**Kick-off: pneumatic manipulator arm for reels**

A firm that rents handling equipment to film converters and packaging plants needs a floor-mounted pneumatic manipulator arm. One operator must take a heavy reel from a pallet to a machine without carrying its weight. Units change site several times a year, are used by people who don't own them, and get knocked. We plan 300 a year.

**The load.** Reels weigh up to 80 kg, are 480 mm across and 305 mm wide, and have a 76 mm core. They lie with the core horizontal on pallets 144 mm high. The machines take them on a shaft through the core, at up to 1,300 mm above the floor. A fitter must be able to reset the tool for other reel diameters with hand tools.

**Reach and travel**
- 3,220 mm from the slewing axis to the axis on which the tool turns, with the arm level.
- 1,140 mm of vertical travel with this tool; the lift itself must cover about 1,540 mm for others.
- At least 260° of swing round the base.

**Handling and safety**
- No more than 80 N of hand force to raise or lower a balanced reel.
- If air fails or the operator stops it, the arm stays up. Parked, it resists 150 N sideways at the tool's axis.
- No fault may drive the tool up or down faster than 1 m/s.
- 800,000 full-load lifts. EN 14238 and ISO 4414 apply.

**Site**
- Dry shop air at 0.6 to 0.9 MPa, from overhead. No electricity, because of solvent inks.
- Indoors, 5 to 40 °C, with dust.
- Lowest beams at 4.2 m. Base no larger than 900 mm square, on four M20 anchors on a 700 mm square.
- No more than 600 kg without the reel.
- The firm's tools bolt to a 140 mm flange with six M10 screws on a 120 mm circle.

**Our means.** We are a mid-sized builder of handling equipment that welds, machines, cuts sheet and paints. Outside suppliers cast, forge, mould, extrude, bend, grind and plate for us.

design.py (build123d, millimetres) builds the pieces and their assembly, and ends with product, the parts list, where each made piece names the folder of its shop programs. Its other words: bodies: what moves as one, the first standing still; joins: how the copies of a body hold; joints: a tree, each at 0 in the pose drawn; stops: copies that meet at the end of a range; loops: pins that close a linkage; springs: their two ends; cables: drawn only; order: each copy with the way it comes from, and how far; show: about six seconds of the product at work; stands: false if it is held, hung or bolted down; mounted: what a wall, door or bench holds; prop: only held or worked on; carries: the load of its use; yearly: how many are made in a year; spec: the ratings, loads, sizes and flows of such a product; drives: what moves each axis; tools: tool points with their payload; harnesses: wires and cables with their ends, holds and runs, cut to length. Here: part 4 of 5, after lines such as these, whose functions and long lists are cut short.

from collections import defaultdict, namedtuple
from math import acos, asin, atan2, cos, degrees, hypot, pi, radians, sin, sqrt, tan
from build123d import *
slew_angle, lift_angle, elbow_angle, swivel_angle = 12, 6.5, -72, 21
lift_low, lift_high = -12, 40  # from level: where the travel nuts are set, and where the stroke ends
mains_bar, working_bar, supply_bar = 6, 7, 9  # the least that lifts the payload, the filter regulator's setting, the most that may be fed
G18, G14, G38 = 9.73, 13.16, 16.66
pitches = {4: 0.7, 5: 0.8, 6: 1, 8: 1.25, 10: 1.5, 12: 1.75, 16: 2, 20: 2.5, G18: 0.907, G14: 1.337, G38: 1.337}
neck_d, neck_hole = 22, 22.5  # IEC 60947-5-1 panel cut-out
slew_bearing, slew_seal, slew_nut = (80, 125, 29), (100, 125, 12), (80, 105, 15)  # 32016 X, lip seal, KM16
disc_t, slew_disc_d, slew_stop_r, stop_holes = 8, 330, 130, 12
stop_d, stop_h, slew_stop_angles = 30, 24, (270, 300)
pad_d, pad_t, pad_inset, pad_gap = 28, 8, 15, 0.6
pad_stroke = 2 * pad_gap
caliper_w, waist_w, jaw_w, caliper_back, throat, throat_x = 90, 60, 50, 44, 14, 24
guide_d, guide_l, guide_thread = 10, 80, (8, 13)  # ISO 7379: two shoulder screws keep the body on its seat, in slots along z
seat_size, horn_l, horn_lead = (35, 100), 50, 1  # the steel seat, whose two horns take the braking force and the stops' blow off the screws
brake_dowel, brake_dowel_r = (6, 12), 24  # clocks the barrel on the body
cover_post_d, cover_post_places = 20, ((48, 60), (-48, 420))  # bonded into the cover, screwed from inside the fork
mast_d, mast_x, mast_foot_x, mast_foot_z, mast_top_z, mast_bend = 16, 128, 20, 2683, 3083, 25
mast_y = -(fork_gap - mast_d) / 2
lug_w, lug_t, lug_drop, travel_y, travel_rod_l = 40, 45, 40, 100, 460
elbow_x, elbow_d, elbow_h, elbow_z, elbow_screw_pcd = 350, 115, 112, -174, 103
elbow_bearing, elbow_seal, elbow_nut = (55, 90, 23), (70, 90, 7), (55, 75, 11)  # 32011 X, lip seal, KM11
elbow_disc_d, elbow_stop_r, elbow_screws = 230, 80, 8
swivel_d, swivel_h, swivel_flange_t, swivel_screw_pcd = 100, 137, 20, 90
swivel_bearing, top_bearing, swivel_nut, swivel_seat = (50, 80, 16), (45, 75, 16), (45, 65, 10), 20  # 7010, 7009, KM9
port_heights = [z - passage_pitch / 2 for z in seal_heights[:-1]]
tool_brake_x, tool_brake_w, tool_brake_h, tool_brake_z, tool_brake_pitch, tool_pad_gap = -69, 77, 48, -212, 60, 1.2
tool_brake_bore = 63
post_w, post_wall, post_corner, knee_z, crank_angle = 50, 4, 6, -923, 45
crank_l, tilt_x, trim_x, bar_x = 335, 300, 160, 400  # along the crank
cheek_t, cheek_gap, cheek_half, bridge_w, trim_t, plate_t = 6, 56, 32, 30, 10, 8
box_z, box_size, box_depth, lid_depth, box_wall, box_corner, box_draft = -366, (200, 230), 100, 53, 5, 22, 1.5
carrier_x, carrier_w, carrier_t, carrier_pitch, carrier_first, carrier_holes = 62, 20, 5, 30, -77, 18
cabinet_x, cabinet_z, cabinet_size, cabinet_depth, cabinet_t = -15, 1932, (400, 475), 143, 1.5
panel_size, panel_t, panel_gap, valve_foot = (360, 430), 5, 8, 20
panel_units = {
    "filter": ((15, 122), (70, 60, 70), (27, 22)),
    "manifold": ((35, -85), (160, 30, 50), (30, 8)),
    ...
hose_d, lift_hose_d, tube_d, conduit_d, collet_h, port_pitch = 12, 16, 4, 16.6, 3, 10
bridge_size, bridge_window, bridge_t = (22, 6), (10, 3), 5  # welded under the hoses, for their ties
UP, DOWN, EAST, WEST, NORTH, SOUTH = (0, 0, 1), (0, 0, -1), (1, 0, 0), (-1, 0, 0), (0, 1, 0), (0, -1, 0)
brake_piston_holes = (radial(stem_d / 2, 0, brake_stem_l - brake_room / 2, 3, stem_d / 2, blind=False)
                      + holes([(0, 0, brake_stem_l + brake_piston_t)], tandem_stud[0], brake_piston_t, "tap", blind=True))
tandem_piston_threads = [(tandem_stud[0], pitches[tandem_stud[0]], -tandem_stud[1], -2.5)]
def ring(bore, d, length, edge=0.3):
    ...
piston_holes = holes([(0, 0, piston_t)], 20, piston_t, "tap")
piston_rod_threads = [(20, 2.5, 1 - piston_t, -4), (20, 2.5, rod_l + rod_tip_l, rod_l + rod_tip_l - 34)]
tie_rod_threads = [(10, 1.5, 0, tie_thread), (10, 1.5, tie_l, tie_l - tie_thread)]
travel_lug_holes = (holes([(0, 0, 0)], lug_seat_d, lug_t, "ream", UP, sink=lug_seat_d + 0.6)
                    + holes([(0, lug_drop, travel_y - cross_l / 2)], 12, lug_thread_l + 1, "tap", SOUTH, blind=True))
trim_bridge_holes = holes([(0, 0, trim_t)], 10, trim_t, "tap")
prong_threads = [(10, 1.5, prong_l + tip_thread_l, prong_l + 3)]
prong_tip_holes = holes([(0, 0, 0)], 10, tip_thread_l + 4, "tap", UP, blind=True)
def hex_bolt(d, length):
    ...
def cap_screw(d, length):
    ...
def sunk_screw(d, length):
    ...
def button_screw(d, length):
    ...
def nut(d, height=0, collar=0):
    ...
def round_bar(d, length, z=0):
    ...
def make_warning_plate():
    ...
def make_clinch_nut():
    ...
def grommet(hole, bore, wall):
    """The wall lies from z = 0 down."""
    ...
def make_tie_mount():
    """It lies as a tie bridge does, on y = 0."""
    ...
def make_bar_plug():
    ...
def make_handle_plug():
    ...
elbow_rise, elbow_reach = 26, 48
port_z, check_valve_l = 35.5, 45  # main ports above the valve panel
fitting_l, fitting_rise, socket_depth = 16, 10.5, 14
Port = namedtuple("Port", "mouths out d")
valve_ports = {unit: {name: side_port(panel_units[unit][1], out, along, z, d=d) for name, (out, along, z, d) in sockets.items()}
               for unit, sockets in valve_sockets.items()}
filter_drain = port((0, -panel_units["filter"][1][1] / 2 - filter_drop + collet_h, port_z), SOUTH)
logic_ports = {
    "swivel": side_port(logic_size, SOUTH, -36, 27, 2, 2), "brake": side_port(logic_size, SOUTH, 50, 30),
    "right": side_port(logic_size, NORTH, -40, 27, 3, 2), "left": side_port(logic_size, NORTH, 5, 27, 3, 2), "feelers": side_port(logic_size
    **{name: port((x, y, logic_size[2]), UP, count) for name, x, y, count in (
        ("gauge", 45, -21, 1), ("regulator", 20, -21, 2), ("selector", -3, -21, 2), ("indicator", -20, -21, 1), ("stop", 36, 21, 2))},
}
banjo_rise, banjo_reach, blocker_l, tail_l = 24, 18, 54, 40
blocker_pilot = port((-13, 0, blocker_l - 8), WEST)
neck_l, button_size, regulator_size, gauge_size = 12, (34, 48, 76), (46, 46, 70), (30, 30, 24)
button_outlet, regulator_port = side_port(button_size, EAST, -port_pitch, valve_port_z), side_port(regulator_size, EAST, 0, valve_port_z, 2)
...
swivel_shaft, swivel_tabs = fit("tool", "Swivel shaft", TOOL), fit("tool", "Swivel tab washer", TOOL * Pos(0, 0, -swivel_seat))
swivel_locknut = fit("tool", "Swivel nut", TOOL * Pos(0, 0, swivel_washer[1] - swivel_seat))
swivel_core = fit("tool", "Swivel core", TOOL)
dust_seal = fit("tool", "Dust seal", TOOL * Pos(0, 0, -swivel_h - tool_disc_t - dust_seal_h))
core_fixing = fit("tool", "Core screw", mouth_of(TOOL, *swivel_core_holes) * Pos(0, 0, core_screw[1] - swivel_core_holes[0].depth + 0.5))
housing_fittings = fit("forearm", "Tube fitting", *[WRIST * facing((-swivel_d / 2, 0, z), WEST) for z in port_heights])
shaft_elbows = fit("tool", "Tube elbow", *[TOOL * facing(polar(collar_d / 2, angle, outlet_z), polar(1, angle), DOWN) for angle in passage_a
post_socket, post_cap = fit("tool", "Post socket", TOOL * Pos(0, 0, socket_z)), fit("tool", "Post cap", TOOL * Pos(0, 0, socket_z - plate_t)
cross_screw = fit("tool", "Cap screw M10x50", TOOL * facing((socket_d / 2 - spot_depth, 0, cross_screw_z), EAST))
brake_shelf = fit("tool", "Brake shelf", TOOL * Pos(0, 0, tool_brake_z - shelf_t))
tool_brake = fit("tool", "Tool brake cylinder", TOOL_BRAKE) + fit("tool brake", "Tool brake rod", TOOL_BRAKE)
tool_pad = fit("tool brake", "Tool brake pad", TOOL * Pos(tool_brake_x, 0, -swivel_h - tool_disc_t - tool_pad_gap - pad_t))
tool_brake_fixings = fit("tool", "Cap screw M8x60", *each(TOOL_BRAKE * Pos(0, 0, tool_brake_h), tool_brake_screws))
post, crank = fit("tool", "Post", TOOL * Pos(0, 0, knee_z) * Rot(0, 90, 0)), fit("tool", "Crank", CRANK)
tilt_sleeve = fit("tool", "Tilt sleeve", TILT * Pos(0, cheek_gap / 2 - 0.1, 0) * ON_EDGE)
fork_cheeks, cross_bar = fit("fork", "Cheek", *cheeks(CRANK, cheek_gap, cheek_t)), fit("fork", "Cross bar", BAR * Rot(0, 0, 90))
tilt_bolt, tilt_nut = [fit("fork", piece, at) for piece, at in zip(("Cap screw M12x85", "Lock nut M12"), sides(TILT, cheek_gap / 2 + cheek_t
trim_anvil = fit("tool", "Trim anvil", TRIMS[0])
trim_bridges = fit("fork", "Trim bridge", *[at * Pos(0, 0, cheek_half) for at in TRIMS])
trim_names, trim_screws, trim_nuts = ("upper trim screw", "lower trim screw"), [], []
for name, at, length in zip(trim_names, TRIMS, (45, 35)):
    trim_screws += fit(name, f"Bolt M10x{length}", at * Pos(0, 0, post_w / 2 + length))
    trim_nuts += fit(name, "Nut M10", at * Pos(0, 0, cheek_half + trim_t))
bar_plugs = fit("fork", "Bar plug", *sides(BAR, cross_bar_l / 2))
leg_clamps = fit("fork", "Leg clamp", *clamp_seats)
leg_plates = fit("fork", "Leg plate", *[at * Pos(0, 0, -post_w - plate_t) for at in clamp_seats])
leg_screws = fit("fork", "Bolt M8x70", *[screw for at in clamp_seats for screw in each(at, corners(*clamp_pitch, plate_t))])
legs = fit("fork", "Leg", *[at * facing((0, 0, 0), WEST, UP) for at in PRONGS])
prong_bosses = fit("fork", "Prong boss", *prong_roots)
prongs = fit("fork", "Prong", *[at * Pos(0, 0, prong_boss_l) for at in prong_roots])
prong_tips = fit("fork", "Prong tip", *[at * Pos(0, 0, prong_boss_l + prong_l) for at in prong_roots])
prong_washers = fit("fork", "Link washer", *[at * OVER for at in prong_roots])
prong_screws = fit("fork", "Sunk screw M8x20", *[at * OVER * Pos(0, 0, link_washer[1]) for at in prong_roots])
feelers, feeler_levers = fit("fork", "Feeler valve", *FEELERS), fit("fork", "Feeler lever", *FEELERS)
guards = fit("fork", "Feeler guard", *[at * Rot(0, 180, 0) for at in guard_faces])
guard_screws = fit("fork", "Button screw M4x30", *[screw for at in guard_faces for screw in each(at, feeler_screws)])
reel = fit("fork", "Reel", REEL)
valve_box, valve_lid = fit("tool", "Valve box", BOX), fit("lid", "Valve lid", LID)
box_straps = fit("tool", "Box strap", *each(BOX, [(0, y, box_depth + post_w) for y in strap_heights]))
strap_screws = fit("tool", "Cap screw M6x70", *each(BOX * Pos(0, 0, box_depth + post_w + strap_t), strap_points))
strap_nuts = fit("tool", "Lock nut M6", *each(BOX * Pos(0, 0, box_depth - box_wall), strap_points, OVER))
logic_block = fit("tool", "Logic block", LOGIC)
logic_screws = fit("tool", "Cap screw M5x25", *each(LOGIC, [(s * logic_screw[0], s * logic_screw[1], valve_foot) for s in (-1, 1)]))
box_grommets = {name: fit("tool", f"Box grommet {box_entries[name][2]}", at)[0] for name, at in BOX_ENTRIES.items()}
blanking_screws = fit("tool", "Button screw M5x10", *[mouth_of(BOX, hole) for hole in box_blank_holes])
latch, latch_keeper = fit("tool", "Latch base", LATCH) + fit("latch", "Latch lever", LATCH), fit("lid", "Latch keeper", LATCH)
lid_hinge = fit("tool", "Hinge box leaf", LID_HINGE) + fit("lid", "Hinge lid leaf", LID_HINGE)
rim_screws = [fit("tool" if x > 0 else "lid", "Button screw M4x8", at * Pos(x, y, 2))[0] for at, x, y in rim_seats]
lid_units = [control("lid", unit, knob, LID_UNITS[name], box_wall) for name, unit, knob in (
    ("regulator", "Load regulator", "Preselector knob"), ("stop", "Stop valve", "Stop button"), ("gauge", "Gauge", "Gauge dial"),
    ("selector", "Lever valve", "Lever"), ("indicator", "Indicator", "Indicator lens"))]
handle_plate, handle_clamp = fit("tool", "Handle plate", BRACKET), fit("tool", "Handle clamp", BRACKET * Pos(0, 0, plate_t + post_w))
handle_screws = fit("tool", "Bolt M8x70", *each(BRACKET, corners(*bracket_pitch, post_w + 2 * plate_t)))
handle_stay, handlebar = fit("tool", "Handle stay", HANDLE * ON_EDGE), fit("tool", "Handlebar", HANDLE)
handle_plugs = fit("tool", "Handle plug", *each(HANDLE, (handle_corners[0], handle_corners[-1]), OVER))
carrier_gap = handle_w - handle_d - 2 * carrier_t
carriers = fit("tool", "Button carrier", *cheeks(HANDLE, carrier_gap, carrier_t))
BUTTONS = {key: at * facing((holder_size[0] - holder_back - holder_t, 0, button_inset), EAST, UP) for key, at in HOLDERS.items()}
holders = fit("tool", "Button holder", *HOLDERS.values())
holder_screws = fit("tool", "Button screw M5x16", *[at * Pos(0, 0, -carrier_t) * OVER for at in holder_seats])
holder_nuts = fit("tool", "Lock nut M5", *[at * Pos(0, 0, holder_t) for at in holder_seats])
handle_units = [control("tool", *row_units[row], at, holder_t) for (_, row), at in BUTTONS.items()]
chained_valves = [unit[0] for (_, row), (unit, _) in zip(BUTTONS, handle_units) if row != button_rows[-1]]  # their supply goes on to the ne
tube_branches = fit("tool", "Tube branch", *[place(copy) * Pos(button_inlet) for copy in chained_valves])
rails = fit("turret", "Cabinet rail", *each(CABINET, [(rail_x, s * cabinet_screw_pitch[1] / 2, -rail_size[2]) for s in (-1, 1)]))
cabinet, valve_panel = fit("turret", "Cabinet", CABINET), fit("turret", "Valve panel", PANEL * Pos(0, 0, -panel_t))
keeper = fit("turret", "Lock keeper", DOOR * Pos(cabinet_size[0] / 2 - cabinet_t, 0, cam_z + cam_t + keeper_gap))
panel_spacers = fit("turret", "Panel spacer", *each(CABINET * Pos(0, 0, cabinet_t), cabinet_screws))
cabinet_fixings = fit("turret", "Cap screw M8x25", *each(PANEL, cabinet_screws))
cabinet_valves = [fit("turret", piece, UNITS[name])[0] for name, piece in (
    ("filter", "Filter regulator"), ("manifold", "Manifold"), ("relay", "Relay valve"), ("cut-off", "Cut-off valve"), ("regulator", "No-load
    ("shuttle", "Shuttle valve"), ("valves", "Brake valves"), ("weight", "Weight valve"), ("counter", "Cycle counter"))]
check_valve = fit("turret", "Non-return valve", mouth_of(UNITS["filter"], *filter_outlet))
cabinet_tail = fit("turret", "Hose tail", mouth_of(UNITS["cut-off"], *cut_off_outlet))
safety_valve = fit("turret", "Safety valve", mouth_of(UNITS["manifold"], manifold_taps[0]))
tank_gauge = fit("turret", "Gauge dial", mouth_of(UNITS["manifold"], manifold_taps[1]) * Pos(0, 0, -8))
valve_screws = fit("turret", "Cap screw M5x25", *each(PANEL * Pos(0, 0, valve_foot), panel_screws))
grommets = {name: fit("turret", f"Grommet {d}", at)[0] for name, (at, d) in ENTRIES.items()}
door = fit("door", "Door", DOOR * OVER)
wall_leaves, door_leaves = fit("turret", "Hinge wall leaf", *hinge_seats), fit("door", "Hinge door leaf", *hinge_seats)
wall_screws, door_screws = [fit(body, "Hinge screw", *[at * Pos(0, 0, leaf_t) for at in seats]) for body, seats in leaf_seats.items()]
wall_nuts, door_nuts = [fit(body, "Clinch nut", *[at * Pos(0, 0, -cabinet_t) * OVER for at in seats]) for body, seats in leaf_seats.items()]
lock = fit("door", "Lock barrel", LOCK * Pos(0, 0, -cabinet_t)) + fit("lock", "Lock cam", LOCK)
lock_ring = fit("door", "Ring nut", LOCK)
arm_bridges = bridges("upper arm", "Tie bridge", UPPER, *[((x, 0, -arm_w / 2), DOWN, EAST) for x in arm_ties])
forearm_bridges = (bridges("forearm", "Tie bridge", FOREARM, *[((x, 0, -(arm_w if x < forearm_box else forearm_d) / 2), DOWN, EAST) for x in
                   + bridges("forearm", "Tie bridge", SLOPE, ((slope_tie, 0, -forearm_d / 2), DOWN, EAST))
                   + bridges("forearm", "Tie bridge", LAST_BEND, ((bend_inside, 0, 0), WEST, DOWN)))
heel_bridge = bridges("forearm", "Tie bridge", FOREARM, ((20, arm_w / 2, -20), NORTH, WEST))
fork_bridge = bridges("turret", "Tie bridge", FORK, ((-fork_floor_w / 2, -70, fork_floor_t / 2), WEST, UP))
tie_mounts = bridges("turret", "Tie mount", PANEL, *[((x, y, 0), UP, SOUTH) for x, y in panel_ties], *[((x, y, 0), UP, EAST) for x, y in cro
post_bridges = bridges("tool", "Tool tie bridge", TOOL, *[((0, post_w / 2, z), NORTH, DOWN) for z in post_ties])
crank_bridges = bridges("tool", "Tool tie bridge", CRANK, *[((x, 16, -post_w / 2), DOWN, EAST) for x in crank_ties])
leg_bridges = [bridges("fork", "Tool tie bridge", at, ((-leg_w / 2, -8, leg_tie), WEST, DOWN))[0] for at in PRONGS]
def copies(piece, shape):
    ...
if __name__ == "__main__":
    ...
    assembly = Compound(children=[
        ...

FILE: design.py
        *copies("Load regulator", panel_unit(regulator_size, regulator_port)),  # Load regulator
        *copies("Preselector knob", knob((46, 8), (38, 22))),  # Preselector knob
        *copies("Stop valve", make_hand_valve()),  # Stop valve
        *copies("Stop button", knob((18, 8), (40, 10), (40, 28, 6))),  # Stop button
        *copies("Gauge", panel_unit(gauge_size, gauge_port, G18)),  # Gauge
        *copies("Gauge dial", knob((42, 12), stem=G18)),  # Gauge dial
        *copies("Indicator", panel_unit(gauge_size, gauge_port)),  # Indicator
        *copies("Indicator lens", operator((20, 3), (20, 10, 4))),  # Indicator lens
        *copies("Button valve", make_hand_valve()),  # Button valve
        *copies("Grip button", operator((20, 4))),  # Grip button
        *copies("Release button", operator((20, 4))),  # Release button
        *copies("Lever valve", make_hand_valve()),  # Lever valve
        *copies("Lever", operator((14, 6, 3), (6, 10, 18))),  # Lever
        *copies("Ring nut", ring(neck_d, 30, 5, 0.8)),  # Ring nut
        *copies("Feeler valve", feeler_valve()[0]),  # Feeler valve
        *copies("Feeler lever", feeler_valve()[1]),  # Feeler lever
        *copies("Hinge wall leaf", corner_hinge()[0]),  # Hinge wall leaf
        *copies("Hinge door leaf", corner_hinge()[1]),  # Hinge door leaf
        *copies("Lock barrel", make_lock_barrel()),  # Lock barrel
        *copies("Lock cam", make_lock_cam()),  # Lock cam
        *copies("Latch base", toggle_latch()[0]),  # Latch base
        *copies("Latch lever", toggle_latch()[1]),  # Latch lever
        *copies("Latch keeper", toggle_latch()[2]),  # Latch keeper
        *copies("Hinge box leaf", butt_hinge()[0]),  # Hinge box leaf
        *copies("Hinge lid leaf", butt_hinge()[1]),  # Hinge lid leaf
        *copies("Panel spacer", ring(8.4, 16, panel_gap)),  # Panel spacer
        *copies("Grommet 25", grommet(25, conduit_d, cabinet_t)),  # Grommet 25
        *copies("Grommet 20", grommet(20, hose_d + 2, cabinet_t)),  # Grommet 20
        *copies("Grommet 16", grommet(16, 2 * tube_d, cabinet_t)),  # Grommet 16
        *copies("Grommet 12", grommet(12, tube_d, cabinet_t)),  # Grommet 12
        *copies("Box grommet 20", grommet(20, 13, box_wall)),  # Box grommet 20
        *copies("Box grommet 12", grommet(12, tube_d, box_wall)),  # Box grommet 12
        *copies("Tie mount", make_tie_mount()),  # Tie mount
        *copies("Warning plate", make_warning_plate()),  # Warning plate
        *copies("Bar plug", make_bar_plug()),  # Bar plug
        *copies("Handle plug", make_handle_plug()),  # Handle plug
        *copies("Reel", make_reel()),  # Reel
        *copies("Dowel 6x12", round_bar(*brake_dowel)),  # Dowel 6x12
        *copies("Nut M10", nut(10)),  # Nut M10
        *copies("Nut M12", nut(12)),  # Nut M12
        *copies("Nut M20", nut(20)),  # Nut M20
        *copies("Bolt M8x70", hex_bolt(8, 70)),  # Bolt M8x70
        *copies("Bolt M10x35", hex_bolt(10, 35)),  # Bolt M10x35
        *copies("Bolt M10x45", hex_bolt(10, 45)),  # Bolt M10x45
        *copies("Bolt M12x35", hex_bolt(12, 35)),  # Bolt M12x35
        *copies("Bolt M16x55", hex_bolt(16, 55)),  # Bolt M16x55
        *copies("Cap screw M5x25", cap_screw(5, 25)),  # Cap screw M5x25
        *copies("Cap screw M6x70", cap_screw(6, 70)),  # Cap screw M6x70
        *copies("Cap screw M6x80", cap_screw(6, 80)),  # Cap screw M6x80
        *copies("Cap screw M8x25", cap_screw(8, 25)),  # Cap screw M8x25
        *copies("Cap screw M8x60", cap_screw(8, 60)),  # Cap screw M8x60
        *copies("Cap screw M10x30", cap_screw(10, 30)),  # Cap screw M10x30
        *copies("Cap screw M10x50", cap_screw(10, 50)),  # Cap screw M10x50
        *copies("Cap screw M12x85", cap_screw(12, 85)),  # Cap screw M12x85
        *copies("Sunk screw M5x16", sunk_screw(5, 16)),  # Sunk screw M5x16
        *copies("Sunk screw M6x16", sunk_screw(6, 16)),  # Sunk screw M6x16
        *copies("Sunk screw M8x20", sunk_screw(8, 20)),  # Sunk screw M8x20
        *copies("Sunk screw M10x25", sunk_screw(10, 25)),  # Sunk screw M10x25
        *copies("Hinge screw", button_screw(4, 8)),  # Hinge screw
        *copies("Clinch nut", make_clinch_nut()),  # Clinch nut
        *copies("Button screw M4x8", button_screw(4, 8)),  # Button screw M4x8
        *copies("Button screw M4x30", button_screw(4, 30)),  # Button screw M4x30
        *copies("Button screw M5x10", button_screw(5, 10)),  # Button screw M5x10
        *copies("Button screw M5x16", button_screw(5, 16)),  # Button screw M5x16
        *copies("Button screw M5x25", button_screw(5, 25)),  # Button screw M5x25
    ])


# ---------------------------------------------------------------- Joins and order of assembly

def point(frame, *at):
    return [round(v, 3) for v in (frame * Pos(*(at or (0, 0, 0)))).position]


def way(frame, direction=UP):
    return [round(v, 6) for v in ((frame * Pos(*direction)).position - frame.position).normalized()]


def put(*lots, side=UP, frame=None, travel=100):
    """Steps for lots of copies in turn. Each copy comes from that side of the frame, or of itself."""
    steps = []
    for lot in lots:
        by_way = defaultdict(list)
        for name in lot:
            by_way[tuple(way(frame or place(name), side))].append(name)
        steps += [{"put": names, "from": list(direction), "travel": travel} for direction, names in by_way.items()]
    return steps


def put_under(names, frame, drop):
    """Flange screws come in from the side, under the flange, and then go up."""
    return [{"put": [name], "path": [[0, 0, -drop], [3 * v for v in (place(name).position - frame.position)][:2] + [0]]} for name in names]


def group(name, *steps):
    return [{"group": name, "steps": sum(steps, [])}]


def bring(name, frame, side=UP, travel=300):
    return put(["@" + name], side=side, frame=frame, travel=travel)


def join(kind, first, *others):
    """Joins each of the first copies to each of the others."""
    return [[a, b, kind] for a in first for lot in others for b in lot]


def pairs(kind, first, second):
    return [[a, b, kind] for a, b in zip(first, second)]


all_pivots = fork_pivots + link_pivots + head_pivots
# Welds are MAG, made before painting: throat 8 at the column's flange, 5 elsewhere on column, hub and body, the tube's wall on arms and tool.
# The groove in the hub's flange is filled from below and dressed flush. The toes over the struts and round the elbow spindle's neck are ground smooth.
# The slew spindle is welded through the deck's whole thickness: its groove is filled from above before the body goes on, and a fillet closes the root from below.
# A reel at full reach changes the stress there by 30 MPa, under that weld's fatigue limit of 52.
# The forearm's tubes, the post's socket and its mitre are butt welded through the whole wall.
# The reservoir's seams are airtight, and are tried at 1.5 times the supply. The sector's is laid with 309L wire; the lock keeper is TIG tacked.
# Screws and plain nuts get medium threadlocker, pipe threads sealant; these are not listed as joins
joins = [
    *join("weld", column, base_plate, column_flange, struts), *join("weld", base_plate, struts), *join("weld", slew_hub, hub_flange),
    *join("weld", deck, slew_spindle, body_tube, foot_lug, tail_block), *join("weld", body_tube, tank_floor, fork_floor, rails),
    *join("weld", fork_floor, uprights, pedestal),
    *join("weld", uprights[:1], levelling_blocks[:2], mast), *join("weld", uprights[1:], levelling_blocks[2:]),
    *join("weld", mast, mast_boss), *join("weld", foot_plate, foot_cheeks), *join("weld", sector, fork_pivots[1].boss),
    *join("weld", upper_tube, *[p.boss for p in all_pivots[::2]]), *join("weld", lower_tube, *[p.boss for p in all_pivots[1::2]]),
    *join("weld", head_webs, elbow_housing, head_plates), *join("weld", web_closers, head_webs, head_plates),
    *join("weld", forearm_root, elbow_spindle, forearm_ends),
    *join("weld", heel_block, forearm_ends[:1]), *join("weld", forearm_tube, forearm_ends[1:], tool_flange),
    *join("weld", post, post_cap, crank), *join("weld", post_socket, post_cap, brake_shelf), *join("weld", crank, tilt_sleeve, trim_anvil),
    *join("weld", fork_cheeks, cross_bar, trim_bridges), *pairs("weld", legs, leg_plates), *pairs("weld", legs, prong_bosses),
    *join("weld", handle_stay, handle_plate, handlebar), *join("weld", handlebar, carriers),
    *join("weld", upper_tube, arm_bridges), *join("weld", forearm_root, forearm_bridges[:2], heel_bridge), *join("weld", forearm_tube, forearm_bridges[2:]),
    *join("weld", post, post_bridges), *join("weld", crank, crank_bridges), *pairs("weld", legs, leg_bridges),
    *join("weld", fork_floor, fork_bridge), *join("weld", cabinet, keeper), *join("glue", valve_panel, tie_mounts), *join("glue", forearm_root, warning_plates),
    *join("glue", fork_covers[:1], cover_posts[:2]), *join("glue", fork_covers[1:], cover_posts[2:]),
    *join("press", slew_hub, slew_cups, slew_lip), *join("press", elbow_housing, elbow_cups, elbow_lip), *join("press", swivel_housing, swivel_outers),
    *join("press", slew_spindle, slew_cones[1:]), *join("press", elbow_spindle, elbow_cones[:1]),
    *[j for p in all_pivots for j in join("press", p.boss, p.outer)],
    *pairs("press", uprights, fork_pivots[0].spacers), *[j for p in head_pivots for j in pairs("press", head_plates, p.spacers)],
    *join("press", foot_lug, foot_bush), *pairs("press", links, link_bushes), *join("press", top_cap, rod_guide),
    *join("press", cabinet, wall_nuts), *join("press", door, door_nuts),
    *join("press", cross_bar, bar_plugs), *join("press", handlebar, handle_plugs),  # they hold by ribs that stand 1 over the bore
    *[j for c in calipers for j in join("glue", c.adjuster, c.fixed_pad) + join("glue", c.pistons[:1], c.pad)],
    *join("glue", tool_brake[1:], tool_pad),
    *join("glue", piston, piston_rod), *[[*c.pistons, "glue"] for c in calipers],  # anaerobic adhesive locks these threads and seals them
    *join("glue", swivel_shaft, swivel_core),  # retaining compound seals one channel from the next
    *join("press", swivel_housing, swivel_seals), *[j for c in calipers for j in pairs("press", c.barrels, c.stem_seals)],  # these seals spring into their grooves
    *join("press", top_cap, wiper), *join("press", piston_rod, piston_buffer), *join("press", swivel_shaft, dust_seal), *join("press", travel_rod, down_stop[0], up_stop[0]),
    *[[*stop.core, *stop.sleeve, "press"] for stop in (*slew_stops, elbow_stop)],
    *[[*unit, "press"] for unit, _ in lid_units[:2]],  # the knob turns and the mushroom latches on the stem of its valve
    *pairs("press", chained_valves, tube_branches),  # held by the sockets' collets
    *join("rests", reel, prongs),
]


def caliper_steps(c):
    """The pistons are screwed together through the tandem barrel's floor, and go into the first barrel with it."""
    cups, pistons = [[f"{c.name} {part} {k}" for k in (1, 2)] for part in ("cup", "piston")]
    return [*group(cups[0], put(c.barrels[:1], c.stem_seals[:1], c.fitting)), *group(cups[1], put(c.barrels[1:], c.stem_seals[1:])),
            *[step for name, piston, seal in zip(pistons, c.pistons, c.seals) for step in group(name, put([piston]), put([seal], side=DOWN))],
            *group(c.name + " cylinder", bring(pistons[1], c.frame), *[bring(name, c.frame, DOWN) for name in (cups[1], pistons[0], cups[0])], put(c.pad)),
            *group(c.name + " unit", put(c.body, c.adjuster, c.fixed_pad, c.plug, c.dowel), bring(c.name + " cylinder", c.frame), put(c.spring, c.cap, c.ties))]


def lift_caliper_steps(c, side):
    """It comes in between the uprights, and down between its horns."""
    return [*caliper_steps(c), {"put": [f"@{c.name} unit"], "path": [[0, 0, horn_l + 10], [200 * v for v in way(TURRET, side)]]}, *put(c.screws)]


def arm_steps(name, tube, frame, pivots, extra):
    fork, link, head = pivots
    return group(name, put(tube), put(fork.boss, side=WEST, frame=frame), put(head.boss, side=EAST, frame=frame), put(link.boss, travel=150),
                 put(extra, side=NORTH, frame=frame), put(*[p.sleeve for p in pivots], travel=200), put(*[p.outer + p.inner for p in pivots]))


def pin_steps(pivots, *plates):
    """The pins go in first, and guide the spacers and then the plates."""
    return [*put(*[p.pin for p in pivots], travel=300), *put(*[p.spacers for p in pivots], travel=60), *sum(plates, []),
            *[step for p in pivots for step in put(p.washers, p.screws, travel=40)]]


def control_steps(units):
    return [step for unit, ring_nut in units for step in put(unit, side=DOWN, travel=60) + put(ring_nut, travel=40)]


order = [
    *put(anchors, under_nuts, under_washers, travel=150),
    *group("stand", put(base_plate, column, column_flange), put(struts, side=(1, 1, 0))),
    *bring("stand", HERE), *put(over_washers, over_nuts),
    *group("hub", put(hub_flange, slew_hub, slew_cups + slew_cones, slew_lip, slew_disc, slew_disc_screws), *[put(*stop, travel=60) for stop in slew_stops]),
    *group("reservoir", put(body_tube), put(tank_floor, side=DOWN)),
    *group("body", put(slew_spindle, deck, tail_block), bring("reservoir", HERE), put(fork_floor), put(pedestal, foot_lug, side=NORTH), put(rails),
           put(uprights[:1]), put(uprights[1:], side=DOWN), put(levelling_blocks[:2], side=SOUTH, frame=TURRET),
           put(fork_bridge, side=NORTH), put(levelling_blocks[2:], mast, side=NORTH, frame=TURRET, travel=60), put(mast_boss, foot_bush),
           bring("hub", HERE, DOWN), put(slew_tabs, slew_locknut, turret_elbows, drain, inlet)),
    *bring("body", HERE), *put_under(hub_washers + hub_bolts, HUB, 70),
    *caliper_steps(slew_brake), *bring("slew brake unit", slew_brake.frame, EAST), *put(slew_brake.screws),
    *lift_caliper_steps(lift_brakes[0], WEST), *lift_caliper_steps(lift_brakes[1], EAST),
    *arm_steps("lower arm", lower_tube, LOWER, all_pivots[1::2], sector), *bring("lower arm", TURRET, EAST),
    *arm_steps("upper arm", upper_tube, UPPER, all_pivots[::2], arm_bridges), *bring("upper arm", TURRET, (-1, 0, 1), 200),
    *pin_steps(fork_pivots, put(levelling_bars[:1]), put(levelling_bars[1:], side=DOWN)), *put(level_nuts, level_screws),
    *group("piston", put(piston, piston_seal), [{"put": guide_band, "in_place": "wound"}], put(piston_buffer, piston_rod)),
    *group("gland", put(top_cap, cap_seals[1:]), put(rod_guide, side=DOWN), put(wiper)),
    *group("cylinder", put(foot_plate), put(foot_cheeks, side=SOUTH), put(bottom_cap, cap_seals[:1], barrel), bring("piston", CYLINDER, travel=400),
           bring("gland", CYLINDER, travel=400), put(top_plate, tie_rods, travel=550), put(tie_nuts, blocker, throttle, silencer),
           put(cross_spindle, frame=CYLINDER), put(rod_nut)),
    *bring("cylinder", TURRET, EAST), *put(foot_pin, *foot_ends), *put(cylinder_tail, travel=20),
    *group("near link", put(links[:1], link_bushes[:1])), *group("far link", put(links[1:], link_bushes[1:])),
    *pin_steps(link_pivots, bring("near link", TURRET, SOUTH), bring("far link", TURRET, NORTH)),
    *put(travel_lug, *cross_ends), *put(*down_stop, jam_nut, side=EAST), *put(travel_rod, side=DOWN, travel=480), *put(*up_stop, travel=80),
    *group("elbow stop", put(elbow_stop.core, elbow_stop.sleeve)),
    *group("head", put(elbow_housing, head_webs[:1], head_webs[1:]), put(web_closers, side=DOWN),
           put(head_plates[:1]), put(head_plates[1:], side=DOWN), put(elbow_cups + elbow_cones),
           put(elbow_lip, side=DOWN), put(elbow_disc, elbow_disc_screws),
           bring("elbow stop", HEAD, EAST), put(elbow_stop.nut, side=EAST), put(elbow_stop.bolt)),
    *caliper_steps(elbow_brake),
    *group("forearm", put(forearm_root, elbow_spindle, forearm_ends, heel_block), put(forearm_tube, side=EAST), put(tool_flange, side=DOWN),
           put(forearm_bridges, heel_bridge, side=NORTH, travel=30),
           bring("head", HEAD), put(elbow_tabs, elbow_locknut), bring("elbow brake unit", elbow_brake.frame, EAST), put(elbow_brake.screws)),
    *bring("forearm", HEAD, EAST), *pin_steps(head_pivots),
    *group("shaft", put(swivel_shaft, swivel_core, core_fixing, dust_seal, travel=200)),
    *group("swivel", put(swivel_housing, *[[seal] for seal in swivel_seals[::-1]], swivel_outers + swivel_inners, tool_disc, tool_disc_screws, travel=130),
           bring("shaft", HERE, DOWN, 200), put(swivel_tabs, swivel_locknut, shaft_elbows)),
    *bring("swivel", HERE, DOWN), *put_under(swivel_screws, WRIST, 40), *put(housing_fittings),
    *group("post", put(post), put(crank, side=EAST), put(tilt_sleeve, trim_anvil, post_cap, post_socket), put(brake_shelf, side=WEST),
           put(post_bridges, crank_bridges, side=NORTH), put(tool_brake, tool_brake_fixings, tool_pad)),
    *bring("post", HERE, DOWN), *put(cross_screw),
    *[step for k in (0, 1) for step in group(f"leg {k + 1}", put([legs[k]], [leg_plates[k]]), put([leg_bridges[k]], side=NORTH),
                                             put([prong_bosses[k]], side=DOWN, frame=BAR))],
    *group("fork", put(cross_bar), put(fork_cheeks, side=WEST), put(trim_bridges, bar_plugs), bring("leg 1", BAR, DOWN), bring("leg 2", BAR, DOWN),
           put(leg_clamps, leg_screws, prongs, prong_washers, prong_screws, prong_tips, feelers + feeler_levers), put(guards, side=DOWN), put(guard_screws)),
    *bring("fork", CRANK, EAST), *put(tilt_bolt, tilt_nut, trim_nuts, trim_screws),
    *group("handlebar", put(handlebar), put(handle_stay, carriers, side=EAST), put(handle_plate, handle_plugs, holders, holder_screws, holder_nuts),
           control_steps(handle_units), put(tube_branches, side=EAST, travel=40)),
    *bring("handlebar", TOOL, WEST), *put(handle_clamp, handle_screws),
    *put(valve_box, side=DOWN), *put(box_straps, strap_screws, strap_nuts, logic_block, logic_screws, travel=120), *put(box_grommets.values(), blanking_screws, travel=20),
    *group("lid", put(valve_lid), control_steps([(unit[:1], ring_nut) for unit, ring_nut in lid_units[:3]] + lid_units[3:]),
           put([unit[1] for unit, _ in lid_units[:3]])),
    *bring("lid", LID), *put(lid_hinge, latch_keeper, latch, rim_screws),
    *group("panel", put(valve_panel), put(tie_mounts, side=NORTH), put(cabinet_valves[:3], cabinet_valves[3:], valve_screws),
           put(safety_valve, tank_gauge, cabinet_tail, check_valve, travel=40)),
    *group("cabinet", put(cabinet, keeper, wall_nuts, travel=30)), *bring("cabinet", CABINET), *put(panel_spacers, travel=200),
    *bring("panel", CABINET), *put(cabinet_fixings, travel=200), *put(grommets.values(), travel=20),
    *group("door", put(door, door_nuts), put(lock, side=DOWN), put(lock_ring)),
    {"put": ["@door"], "path": [[12 * v for v in way(CABINET, WEST)], [200 * v for v in way(CABINET)]]}, *put(wall_leaves + door_leaves, wall_screws, door_screws),
    *group("near cover", put(fork_covers[:1], cover_posts[:2])), *bring("near cover", cover_seats[0]),
    *group("far cover", put(fork_covers[1:], cover_posts[2:])), *bring("far cover", cover_seats[1]),
    *[{"put": [name], "path": [[27 * v for v in way(place(name))], [2 * x * v for v in way(FORK, EAST)]]}
      for name, (x, _) in zip(cover_screws, 2 * cover_post_places)],
    *put(hood, side=DOWN, travel=400), *put(hood_fixings), *put(warning_plates), *put(reel, frame=TOOL, side=(1, 0, 1)),
]


# ---------------------------------------------------------------- Air lines
# One supply, and no electrics: shop air of 6 to 9 bar, through the swivel on the mast.
# Main line: filter regulator, non-return valve, manifold (with the reservoir, its safety valve and gauge, and a lockable valve that shuts off and dumps),
# relay valve, cut-off valve, crimped rubber hose, and the blocking valve, which is screwed into the cylinder.
# Relay's pilot: the shuttle valve passes the higher of the no-load regulator's pressure and LOAD.
# The cut-off valve is two excess-flow valves back to back: at a flow that would move the tool faster than 0.8 m/s, up or down, one shuts
# and leaves a 2 mm bleed, which gives 0.13 m/s. That covers a LOAD that is lost or set wrongly; against a reel that comes off, the lift brakes hold the arm.
# Conduit to the tool, through the four passages of its swivel: P (supply), LOAD (from the load regulator), RUN, SENSE (the fork carries no weight).
# RUN is P through the stop valve and the logic block. STOP, a lever, the selector, a broken P or RUN tube and a loss of air all vent it.
# The brake valves, in series, pass air only while they have RUN and, by WATCH, pressure in the lift hose. Without that air
# springs close the slew, lift and elbow brakes, and the blocking valve shuts the cylinder's air in. RUN itself frees the tool brake.
# When RUN comes back the blocking valve opens at once, but the lift brakes fill through a one-way throttle, in 3 s: an arm out of balance creeps through their pads.
# Only when they are right off does a sequence valve give FREE. Hose and cylinder then have one pressure, and the air alone carries the arm.
# The weight valve passes FREE on as SENSE while that pressure, WEIGHT, is less than 0.25 bar (9 kg) over no-load.
# So there is no SENSE under a hanging reel, with a brake on, with the blocking valve shut, or with the FREE or SENSE tube broken.
# Logic block: two grip buttons, with both feelers pressed, set a memory that switches LOAD on; the counter counts it.
# Only two release buttons, RUN and SENSE, all at once, reset it. The buttons interrupt LOAD while they are held: under a reel that rests, the pressure falls and SENSE comes.
# A reel in the air keeps the pressure up by its weight: it sinks at the bleed's speed, and floats again when the buttons are let go.
# The feelers never reset the memory. A reel that leaves both while it is set vents RUN: LOAD stays on, and the brakes hold the arm whether the reel stays or falls.
# RUN then comes back when the reel is pushed home, or for as long as two release buttons are held, to set the reel down or to unload the empty fork.

def socket(copy, sockets, names=range(1, 7)):
    """A harness end on the push-in sockets of a copy."""
    frame, mouths = place(copy), sockets.mouths
    end = {"on": copy, "by": "fitting", "at": point(frame, *sum(mouths, Vector()) / len(mouths)), "out": way(frame, sockets.out)}
    return end | ({"pins": {str(k): point(frame, *mouth) for k, mouth in zip(names, mouths)}} if len(mouths) > 1 else {})


def outlet(copy, at, out, into=None):
    """A harness end on a screwed-in fitting."""
    return socket(copy, Port([Vector(at)], out, 0)) | ({"on": into[0], "drawn": copy} if into else {})


def valve(unit, name):
    return socket(cabinet_valves[list(panel_units).index(unit)], valve_ports[unit][name])


def logic(name):
    return socket(logic_block[0], logic_ports[name])


def elbow_end(copy):
    return outlet(copy, (elbow_reach, 0, elbow_rise), EAST)

def tail_end(copy, into=None):
    return outlet(copy, (0, 0, tail_l), UP, into)


def hand_valve_end(copy):
    """Its signal (2), and its supply (1) or the two legs of the branch that is plugged into that."""
    if copy in chained_valves:
        sockets = Port(button_outlet.mouths + [button_inlet + mouth for mouth in branch_port.mouths], EAST, tube_d)
        return socket(copy, sockets, (2, "Y1", "Y2")) | {"drawn": tube_branches[chained_valves.index(copy)]}
    return socket(copy, Port([button_inlet] + button_outlet.mouths, EAST, tube_d))


def brake_end(brake):
    return outlet(brake.fitting[0], (0, 0, fitting_l), UP, brake.barrels)


def breakout(frame, at, along):
    return {"at": point(frame, *at), "along": way(frame, along)}


def branch(body, frame, at, along):
    """A loose breakout, which travels with a body."""
    return {"body": body} | breakout(frame, at, along)


def tie(bridge, bundle_d):
    return {"tie": bridge} | breakout(place(bridge), (0, bridge_size[1] + bundle_d / 2, bridge_t / 2), EAST)


def gripped(copy, wall=cabinet_t):
    """Held in a grommet."""
    return {"by": copy} | breakout(place(copy), (0, 0, 1 - wall / 2), UP)


def led(frame, *points):
    return [point(frame, *at) for at in points]


def through(copy):
    """Points in and out of a grommet, from the inside."""
    return led(place(copy), (0, 0, -10), (0, 0, 8))


def tube(net, start, end, colour="black"):
    """A 4 mm tube between two sockets, each written as "end" or "end.number"."""
    (a, _, i), (b, _, j) = start.partition("."), end.partition(".")
    return {"kind": f"{colour} PU hose 4x2.5", "d": tube_d, "from": a, "to": b} | ({"cores": [[net, i or "1", j or "1", colour, 0]]} if i or j else {})


def line(name, after, start, end, via, cables, holds=None):
    return {"name": name, "after": after, "ends": {"a": start, "b": end}, "holds": holds or {}, "runs": [["a", *via, "b"]], "cables": cables}


def covered(cover, *via):
    return {"via": list(via), "cover": cover}


hose = [{"kind": "black PU hose 12x8", "d": hose_d, "from": "a", "to": "b"}]
tool_nets = ("P", "RUN", "LOAD", "SENSE")
on_panel, in_cabinet, in_box = check_valve[0], grommets["slew brake"], box_grommets["feelers"]
mast_ties = {f"tie {k}": {"tie": mast[0]} | breakout(TURRET, (mast_x - 9, mast_y - 12, z), DOWN) for k, z in enumerate((2970, 2875, 2780), 1)}

main_lines = [
    line("Supply", in_cabinet, elbow_end(turret_elbows[0]), valve("filter", "in"), [], hose, mast_ties) | {"runs": [
        ["a", 142, "tie 1"], covered("spiral", "tie 1", 95, "tie 2", 95, "tie 3"),
        ["tie 3", 795, *led(TURRET, (155, -112, 2680), (187, -115, 2550), (164, -120, 2445), (112, -126, 2330)), *through(grommets["supply"])[::-1], "b"]]},
    line("Manifold feed", on_panel, outlet(check_valve[0], (0, 0, check_valve_l), UP), valve("manifold", "in"), [322, *led(PANEL, (-150, 20, 42))], hose),
    line("Reservoir", in_cabinet, valve("manifold", "reservoir"), elbow_end(turret_elbows[1]),
         [523, *led(PANEL, (176, 0, port_z)), *through(grommets["reservoir"]), *led(TURRET, (125, -108, 2228))], hose),
    line("Relay feed", on_panel, valve("manifold", "relay"), valve("relay", "in"), [103], hose),
    line("Lift cylinder", in_cabinet, tail_end(cabinet_tail[0]), tail_end(cylinder_tail[0], bottom_cap),
         [420, *through(grommets["cylinder"]), *led(TURRET, (-20, -128, 1628), (60, -118, 1600), (150, -108, 1602))],
         [{"kind": "black braided rubber air hose 16x10, 20 bar", "d": lift_hose_d, "from": "a", "to": "b"}]),
]
pilot_lines = [
    line("Regulator feed", on_panel, valve("manifold", "regulator"), valve("regulator", "in"), [104, *led(PANEL, (-80, -128, 9))], [tube("P", "a", "b", "blue")]),
    line("No load", on_panel, valve("regulator", "out"), valve("shuttle", "no load"), [42], [tube("NO LOAD", "a", "b", "blue")]),
    line("Pilot", on_panel, valve("shuttle", "out"), valve("relay", "pilot"), [165, *led(PANEL, (-85, -95, 18), (-45, -112, 45))], [tube("PILOT", "a", "b", "blue")]),
    line("Counter", on_panel, valve("shuttle", "counter"), valve("counter", "in"), [160, *led(PANEL, (-90, -100, 8), (-50, -117, 17)), "tie", 125],
         [tube("LOAD", "a", "b", "blue")], {"tie": tie(tie_mounts[4], tube_d)}),
    line("Brake feed", on_panel, valve("manifold", "brakes"), valve("valves", "in"), [115, "tie", 108], [tube("P", "a", "b", "blue")],
         {"tie": tie(tie_mounts[1], tube_d)}),
    line("Slew brake", in_cabinet, valve("valves", "slew"), brake_end(slew_brake), [118, "tie", 260, "grommet", 140], [tube("SLEW BRAKE", "a", "b")],
         {"tie": tie(tie_mounts[2], tube_d), "grommet": gripped(grommets["slew brake"])}),
    line("Free", on_panel, valve("valves", "free"), valve("weight", "in"), [75], [tube("FREE", "a", "b", "blue")]),
    line("Weight", on_panel, valve("cut-off", "sense"), valve("weight", "pilot"), [225, *led(PANEL, (-108, -110, 24), (-118, -40, 22))], [tube("WEIGHT", "a", "b", "blue")]),
    line("Block", in_cabinet, valve("valves", "block"), socket(blocker[0], blocker_pilot),
         [112, "upper", 145, "lower", 135, "grommet", 230, *led(TURRET, (270, -120, 1835))], [tube("BLOCK", "a", "b")],
         {"upper": tie(tie_mounts[3], tube_d), "lower": tie(tie_mounts[5], tube_d), "grommet": gripped(grommets["block"])}),
    line("Condensate", in_cabinet, socket(cabinet_valves[0], filter_drain), outlet(grommets["condensate"], (0, 0, -cabinet_t - 2), DOWN),
         [322, *led(PANEL, (50, -48, 65), (130, -70, 78))], [tube("CONDENSATE", "a", "b")]),  # pushed into a grommet, it drips through the cabinet's floor
]
lift_brake_line = {
    "name": "Lift brake", "after": in_cabinet,
    "ends": {"rear valve": valve("valves", "rear lift"), "front valve": valve("valves", "front lift"), "rear": brake_end(lift_brakes[0]), "front": brake_end(lift_brakes[1])},
    "holds": {"grommet": gripped(grommets["lift brake"]), "tie": tie(fork_bridge[0], 2 * tube_d)},
    "runs": [["rear valve", 52, "grommet"], ["front valve", 58, "grommet"], ["grommet", 125, "tie"], ["tie", 105, "rear"],
             ["tie", 200, *led(FORK, (-55, -62, 55), (10, -40, 36)), "front"]],
    "cables": [tube("LIFT BRAKE", f"{end} valve", end) for end in ("rear", "front")],
}
arm_line = {
    "name": "Arm", "after": in_cabinet,
    "ends": {"P": valve("manifold", "tool"), "LOAD": valve("shuttle", "load"), "RUN": valve("valves", "pilot"), "SENSE": valve("weight", "out"),
             "hose": valve("cut-off", "watch"), "watch": valve("valves", "watch"), "valve": valve("valves", "elbow"), "caliper": brake_end(elbow_brake),
             "swivel": socket(swivel_housing[0], Port([Vector(-swivel_d / 2 - fitting_l, 0, z) for z in port_heights], WEST, tube_d))
             | {"on": housing_fittings[1]}},  # each tube ends in a fitting of its own
    "holds": {"lower": tie(tie_mounts[0], 10), "heel": tie(heel_bridge[0], tube_d), "upper": branch("turret", PANEL, (-157, 210, port_z), (0.2, -1, 0)),
              "grommet": gripped(grommets["conduit"]) | {"along": way(TURRET, (-0.4, 0, 1))},
              **{f"arm {k}": tie(bridge, conduit_d) for k, bridge in enumerate(arm_bridges, 1)},
              **{f"forearm {k}": tie(bridge, conduit_d) for k, bridge in enumerate(forearm_bridges, 1)}},
    "runs": [
        ["P", 178, "lower"], ["LOAD", 92, "lower"], ["hose", 240, *led(PANEL, (-115, -110, 32), (-150, -40, 28)), "lower"],
        ["SENSE", 155, "upper"], ["RUN", 86, "upper"], ["valve", 92, "upper"], ["watch", 140, "lower"], ["lower", 174, "upper", 29, "grommet"],
        covered("conduit 12", "grommet", 1150, *led(TURRET, (-205, -110, 2320), (-250, -60, 2440), (-182, -30, 2535), (-20, -10, 2615), (188, 0, 2680)),
                "arm 1", 300, "arm 2", 325, "arm 3", 1095, *led(HEAD, (-30, 0, -115), (120, 0, -90), (230, 0, -10), (305, 0, 12), (elbow_x, 0, -45)),
                *led(FOREARM, (0, 0, 60), (0, 0, -40), (55, 0, -85)), "forearm 1", 390, "forearm 2", 390, "forearm 3", 393,
                *led(FOREARM, (1140, 0, -68)), "forearm 4", 296, "forearm 5"),
        covered("sleeve", "forearm 5", 302, *led(FOREARM, (1430, 0, -520), (1405, 0, -600)), "swivel"),
        ["forearm 1", 275, *led(FOREARM, (200, 10, -54), (208, 38, -50), (180, 54, -38)), "heel", 175, *led(FOREARM, (-75, 90, -25)), "caliper"]],
    "cables": [*[tube(net, net, f"swivel.{k}") for k, net in enumerate(tool_nets, 1)], tube("ELBOW BRAKE", "valve", "caliper"), tube("WATCH", "hose", "watch")],
}
swivel_line = {
    "name": "Swivel", "after": in_box,
    "ends": {"logic": logic("swivel"), **{net: outlet(copy, (fitting_l, 0, fitting_rise), EAST) for net, copy in zip(tool_nets, shaft_elbows)}},
    "holds": {"gather": branch("tool", TOOL, (48, -22, -245), (-0.1, -0.4, -1))},
    "runs": [["P", 95, "gather"], ["RUN", 75, "gather"], ["LOAD", 90, "gather"], ["SENSE", 125, *led(TOOL, (34, 30, -212)), "gather"],
             covered("spiral", "gather", 450, *led(TOOL, (22, -80, -305), (-35, -125, -262), (-72, -100, -200)), *through(box_grommets["swivel"])[::-1], "logic")],
    "cables": [tube(net, net, f"logic.{k}") for k, net in enumerate(tool_nets, 1)],
}
tool_brake_line = line("Tool brake", in_box, logic("brake"), socket(tool_brake[0], tool_brake_port), [100, "grommet", 95], [tube("RUN", "a", "b")],
                       {"grommet": gripped(box_grommets["brake"], box_wall)})
# The lid's valves: their nets, the free length, and points of the loop, toward the hinge, that lets the lid swing open
lid_loops = {"regulator": (("P", "PRESET"), 190, [(68, 60, 20)]), "stop": (("P", "READY"), 185, [(68, -62, 8)]), "gauge": (("LOAD",), 160, [(80, 0, 20)]),
             "selector": (("P", "PARK"), 302, [(22, 24, 32), (75, 34, 8), (25, 32, -14), (-35, 18, -4)]),
             "indicator": (("LOADED",), 305, [(0, 4, 30), (70, -6, 10), (0, -2, -14), (-38, 8, 2)])}
lid_ends = [socket(unit[0], sockets) if sockets else hand_valve_end(unit[0]) for (unit, _), sockets in zip(lid_units, (regulator_port, None, gauge_port, None, gauge_port))]
lid_lines = [line(f"Lid {name}", in_box, logic(name), end, [length, *led(BOX, *loop)],
                  [tube(net, f"a.{k}", f"b.{k}", "blue") if len(nets) > 1 else tube(net, "a", "b", "blue") for k, net in enumerate(nets, 1)])
             for (name, (nets, length, loop)), end in zip(lid_loops.items(), lid_ends)]


def handle_line(name, s, to_first):
    """P goes on from branch to branch, and each valve sends its own signal back."""
    valves = [unit[0] for (side, _), (unit, _) in zip(BUTTONS, handle_units) if side == s]
    signals = ("UPPER GRIP", "UPPER RELEASE", "LEVER", "LOWER GRIP", "LOWER RELEASE")
    heights = [carrier_first - (row + 0.5) * carrier_pitch for side, row in BUTTONS if side == s]
    return {
        "name": f"Handle {name}", "after": in_box,
        "ends": {"logic": logic(name), **{f"valve {k}": hand_valve_end(copy) for k, copy in enumerate(valves, 1)}},
        "holds": {**{f"branch {k}": branch("tool", HANDLE, (73, s * 88, z + 45), DOWN) for k, z in enumerate(heights[:-1], 1)},
                  "tie": {"tie": carriers[s > 0]} | breakout(HANDLE, (carrier_x - 5, s * (carrier_gap / 2 - 5), -332), DOWN)},
        "runs": [covered("spiral", "logic", to_first, *through(box_grommets[name]), *led(HANDLE, (105, s * 62, 8)), "branch 1"),
                 ["branch 1", 60, "branch 2", 60, "branch 3"], covered("sleeve", "branch 3", 195, "tie", 170, "branch 4"), ["branch 4", 130, "valve 5"],
                 *[[f"branch {k}", 70, f"valve {k}"] for k in range(1, 5)]],
        "cables": [tube("P", "logic.1", "valve 1.Y1"), *[tube("P", f"valve {k}.Y2", f"valve {k + 1}.Y1") for k in range(1, 4)], tube("P", "valve 4.Y2", "valve 5.1"),
                   *[tube(f"{signal} {name.upper()}", f"valve {k}.2", f"logic.{k + 1}") for k, signal in enumerate(signals, 1)]],
    }


feeler_line = {
    "name": "Feelers", "after": in_box,
    "ends": {"logic": logic("feelers"), "right": socket(feelers[0], feeler_port), "left": socket(feelers[1], feeler_port)},
    "holds": {"post 1": tie(post_bridges[0], 11), "post 2": tie(post_bridges[1], 11), "knee": tie(crank_bridges[0], 11), "crank": tie(crank_bridges[1], 11),
              "right leg": tie(leg_bridges[0], 9), "left leg": tie(leg_bridges[1], 9)},
    "runs": [covered("sleeve", "logic", 325, *through(box_grommets["feelers"]), *led(TOOL, (-45, 58, -580)), "post 1", 180, "post 2", 142,
                     *led(TOOL, (-11, 35, -950)), "knee", 188, *led(CRANK, (trim_x, 22, -64)), "crank"),
             covered("sleeve", "crank", 335, *led(TOOL, (215, -95, -1215)), "right leg", 98, *led(PRONGS[0], (-24, -28, 150)), "right"),
             covered("sleeve", "crank", 313, *led(TOOL, (215, 95, -1215)), "left leg", 98, *led(PRONGS[1], (-24, -28, 150)), "left")],
    "cables": [tube("P", "logic.1", "right.1"), tube("FEELER RIGHT", "right.2", "logic.2"),
               tube("P", "logic.3", "left.1"), tube("FEELER LEFT", "left.2", "logic.4")],
}
harnesses = [*main_lines, *pilot_lines, lift_brake_line, arm_line, swivel_line, tool_brake_line, *lid_lines,
             handle_line("right", -1, 240), handle_line("left", 1, 255), feeler_line]

floor_coil = [((420, 1050), (-1, 5)), ((270, 1540), (-1, 3)), ((40, 1730), (-1, 0)), ((-50, 1610), (0, -1)), ((100, 1530), (1, 0)),
              ((265, 1850), (0, 1)), ((120, 2060), (-1, 0)), ((-75, 1780), (0, -1))]
supply_line = [{"d": 16, "finish": "black rubber", "through": [
    ["inlet", point(MAST_TOP, 0, 0, 70), list(UP)], ["base", [110, 160, 3270], [2, 3, -1]], ["base", [300, 450, 2700], list(DOWN)],
    ["base", [290, 450, 500], list(DOWN)], *[["base", [*at, 8 + 16 * (k == 5)], [*heading, 0]] for k, (at, heading) in enumerate(floor_coil)]]}]


# ---------------------------------------------------------------- The product

S235, S355, C45, DC01 = "mild steel S235", "structural steel S355", "steel C45", "steel DC01"
ALUMINIUM, STAINLESS = "aluminium 6061-T6", "stainless steel 304"
BLUE, YELLOW, RED, ZINC, BLACK, BUFF = "#0b62c4 paint", "#f5d91c paint", "#e8232a paint", "zinc steel", "black plastic", "#ddd8c8 plastic"
# Bolts are class 8.8, sunk and button screws 10.9, cap screws 12.9 in zinc flake.
standards = {"Bolt": "ISO4017", "Cap screw": "ISO4762", "Sunk screw": "ISO10642", "Button screw": "ISO7380", "Nut": "ISO4032",
             "Thin nut": "ISO4035", "Lock nut": "ISO7040", "Washer": "ISO7089", "Dowel": "ISO2338"}


def thread(male, d, pitch, start, end):
    return {"male": male, "d": d, "pitch": pitch, "from": [0, 0, start], "to": [0, 0, end]}


def tapped(table):
    return [{"male": False, "d": h.d, "pitch": pitches[h.d], "from": list(h.at), "to": list(Vector(h.at) + Vector(h.way) * h.depth)} for h in table]


planned_threads = {"Piston": tapped(piston_holes), "Piston rod": [thread(True, *t) for t in piston_rod_threads],
                   "Prong tip": tapped(prong_tip_holes), "Prong": [thread(True, *t) for t in prong_threads],
                   "Travel lug": tapped(travel_lug_holes[1:]), "Trim bridge": tapped(trim_bridge_holes), "Tie rod": [thread(True, *t) for t in tie_rod_threads],
                   "Brake piston": tapped(brake_piston_holes[1:]), "Tandem piston": [thread(True, *t) for t in tandem_piston_threads]}


def made(material, finish, *names):
    return {name: {"folder": name.lower().replace(" ", "_"), "material": material, "finish": finish}
            | ({"threads": planned_threads[name]} if name in planned_threads else {}) for name in names}


def bought(what, material, finish, grams, *threads):
    return {"bought": what, "material": material, "finish": finish, "grams": grams} | ({"threads": list(threads)} if threads else {})


def pipe(d):
    return thread(True, d, pitches[d], 0, -8)


def hinge(name, on, frame, axis, moves=None, **more):
    return {"name": name, "type": "hinge", "on": on, "moves": moves or name, "at": point(frame), "axis": way(frame, axis), **more}


def slide(name, on, frame, span, **more):
    return hinge(name, on, frame, UP, range=span, **more) | {"type": "slide"}


def air(start, end, bore):
    return {"of": "air", "bar": supply_bar, "in": start, "out": end, "bore": bore}


def thrust(bore, rod, friction, pistons=1):
    """An air piston's force on the weakest mains, less its seals' friction, and at the regulator's setting."""
    per_bar = pistons * pi / 4 * (bore ** 2 - rod ** 2) / 10
    return {"rated": round(mains_bar * per_bar - friction), "peak": round(working_bar * per_bar)}


def piston_at(angle):
    return cylinder_line(angle)[0] - cylinder_l


def stop_angle(r):
    """From a caliper's middle to the stop that touches its jaw."""
    return degrees(asin((jaw_w + stop_d) / 2 / r))


neck = thread(True, neck_d, 1, 0, neck_l)
slew_range = [slew_stop_angles[1] - 540 - slew_angle + stop_angle(slew_stop_r), slew_stop_angles[0] - 180 - slew_angle - stop_angle(slew_stop_r)]
lift_range = [piston_at(lift_low), piston_at(lift_high)]
elbow_range = [s * (180 - stop_angle(elbow_stop_r)) - elbow_angle for s in (-1, 1)]
trim_arm = tilt_x - trim_x + bridge_w / 2
tilt_limit = degrees(acos(post_w / 2 / hypot(trim_arm, cheek_half)) - atan2(trim_arm, cheek_half))
trim_turns = 6 * 360
brake_discs = slew_disc + 2 * sector + elbow_disc
brakes_on = {c.name: pad_stroke for c in calipers} | {c.floats: pad_gap for c in calipers} | {"tool brake": tool_pad_gap}
button_valve, lever_valve = "3/2 push-button valve NC, 22 mm, 10 bar", "3/2 lever valve, 22 mm, 10 bar"
clamp_cylinder = f"compact clamping air cylinder {tool_brake_bore}x10, its springs extend it with 1200 N, 10 bar"

product = {
    "name": "Pneumatic column manipulator with reel fork",
    "yearly": 300,
    "pieces": {
        **made(S235, BLUE, "Base plate", "Column", "Strut", "Column flange"),
        **made(S355, YELLOW, "Slew hub", "Hub flange", "Slew spindle", "Arm tube", "Fork boss", "Head boss", "Link boss", "Elbow housing",
               "Elbow spindle", "Forearm root", "Forearm bend", "Barrel", "Body tube", "Tank floor", "Head plate", "Head web", "Web closer", "Forearm end",
               "Tail block", "Brake pedestal", "Heel block"),
        **made(S235, YELLOW, "Deck", "Fork floor", "Upright", "Levelling bar", "Levelling block", "Mast", "Mast boss", "Foot lug",
               "Cabinet rail", "Link", "Foot plate", "Foot cheek", "Top plate", "Tool flange", "Tie bridge"),
        "Tool tie bridge": {"folder": "tie_bridge", "material": S235, "finish": RED},
        **made(C45, YELLOW, "Tie rod", "Cross spindle"),
        **made(DC01, YELLOW, "Cabinet", "Lock keeper", "Door", "Head hood"),
        **made(ALUMINIUM, YELLOW, "Bottom cap", "Top cap"),
        **made("ABS", "#f5d91c plastic", "Fork cover"),
        **made(S235, RED, "Post socket", "Post cap", "Brake shelf", "Tilt sleeve", "Trim anvil", "Trim bridge", "Leg plate", "Prong boss", "Handle plate",
               "Button carrier", "Button holder"),
        **made(S355, RED, "Post", "Crank", "Cheek", "Cross bar", "Leg", "Handle stay", "Handlebar"),
        **made("aluminium A356", RED, "Valve box", "Valve lid"),
        **made(S235, ZINC, "Tool disc", "Leg clamp", "Handle clamp", "Box strap", "Valve panel"),
        **made(S355, ZINC, "Slew disc", "Elbow disc", "Travel lug"),
        **made(C45, ZINC, "Rotation stop", "Main spacer", "Long spacer", "Link spacer", "Main washer", "Link washer"),
        **made(C45, "blackened steel", "Fork pin", "Head pin", "Link pin", "Foot pin"),
        **made(C45, "chrome", "Piston rod", "Swivel shaft", "Prong"),
        **made(ALUMINIUM, "aluminium", "Caliper body", "Brake barrel", "Brake piston", "Brake cap", "Piston", "Swivel housing", "Swivel core", "Cover post",
               "Fork sleeve", "Head sleeve", "Link sleeve", "Tandem barrel", "Tandem piston"),
        **made(STAINLESS, "stainless steel", "Brake sector"),
        **made("aluminium 5052-H32", "aluminium", "Feeler guard"),
        **made("acetal (POM)", BLACK, "Prong tip"),
        **{name: {"bought": f"{standards[kind]} {size}", "finish": ZINC} for name in places for kind, _, size in [name.rpartition(" ")] if kind in standards},
        "Core screw": {"bought": "ISO4026 M6x20"},
        "Shoulder screw": bought(f"shoulder screw ISO 7379 {guide_d}x{guide_l} M{guide_thread[0]}, class 12.9", "steel", "blackened steel", 64,
                                 thread(True, guide_thread[0], pitches[guide_thread[0]], 0, -guide_thread[1])),
        "Pad screw": {"bought": "ISO4026 M12x12"},
        "Hinge screw": {"bought": "ISO7380 M4x8", "finish": "blackened steel"},
        "Clinch nut": {"bought": "CLINCH M4"},
        "Travel rod": {"bought": f"ROD M12x{travel_rod_l}", "finish": ZINC},
        "Cap seal": {"bought": "ORING 145x3"},
        "Piston seal": bought("low-friction pneumatic lip seal 138x150x8, greased", "rubber NBR", "black rubber", 17),
        "Rod wiper": bought("rod wiper 30x40x5", "rubber NBR", "black rubber", 2),
        "Brake seal": bought("pneumatic lip seal 70x80x5, greased", "rubber NBR", "black rubber", 5),
        "Stem seal": bought("pneumatic lip seal 20x26x4, greased", "rubber NBR", "black rubber", 1),
        "Swivel seal": {"bought": "ORING 50x3"},
        "Dust seal": bought("V-ring V-60A for a 60 mm shaft, greased", "rubber NBR", "black rubber", 6),
        "Link bearing inner": bought("double-row ball bearing 3004-2RS", "steel", "steel", 35),
        "Link bearing outer": bought("double-row ball bearing 3004-2RS", "steel", "steel", 60),
        "Main bearing inner": bought("ball bearing 6306-2RS C3", "steel", "steel", 130),
        "Main bearing outer": bought("ball bearing 6306-2RS C3", "steel", "steel", 220),
        "Slew bearing cone": bought("taper roller bearing 32016 X", "steel", "steel", 870),
        "Slew bearing cup": bought("taper roller bearing 32016 X", "steel", "steel", 400),
        "Elbow bearing cone": bought("taper roller bearing 32011 X", "steel", "steel", 380),
        "Elbow bearing cup": bought("taper roller bearing 32011 X", "steel", "steel", 180),
        "Swivel bearing inner": bought("angular contact ball bearing 7010", "steel", "steel", 100),
        "Swivel bearing outer": bought("angular contact ball bearing 7010", "steel", "steel", 160),
        "Top bearing inner": bought("angular contact ball bearing 7009", "steel", "steel", 90),
        "Top bearing outer": bought("angular contact ball bearing 7009", "steel", "steel", 150),
        "Slew seal": bought("lip seal 100x125x12", "rubber NBR", "black rubber", 70),
        "Elbow seal": bought("lip seal 70x90x7", "rubber NBR", "black rubber", 25),

        "Slew nut": bought("slotted lock nut KM16", "steel", "steel", 400, thread(False, slew_nut[0], 2, 0, slew_nut[2])),
        "Elbow nut": bought("slotted lock nut KM11", "steel", "steel", 160, thread(False, elbow_nut[0], 2, 0, elbow_nut[2])),
        "Swivel nut": bought("slotted lock nut KM9", "steel", "steel", 120, thread(False, swivel_nut[0], 1.5, 0, swivel_nut[2])),
        "Slew tab washer": bought("tab lock washer MB16", "steel", "steel", 46),
        "Elbow tab washer": bought("tab lock washer MB11", "steel", "steel", 22),
        "Swivel tab washer": bought("tab lock washer MB9", "steel", "steel", 15),
        "Foot bush": bought("bronze bush 20x24x40", "bronze", "bronze", 48),
        "Link bush": bought("bronze bush 30x34x10", "bronze", "bronze", 18),
        "Rod bush": bought("bronze bush 30x36x30", "bronze", "bronze", 82),
        "Guide band": bought("PTFE guide tape 5.6x2", "PTFE", "#e8dca8 plastic", 10),
        "Brake pad": bought("friction pad 28x8, brake lining of friction 0.4 on a 5 mm steel back", "phenolic laminate", "dark grey plastic", 28),
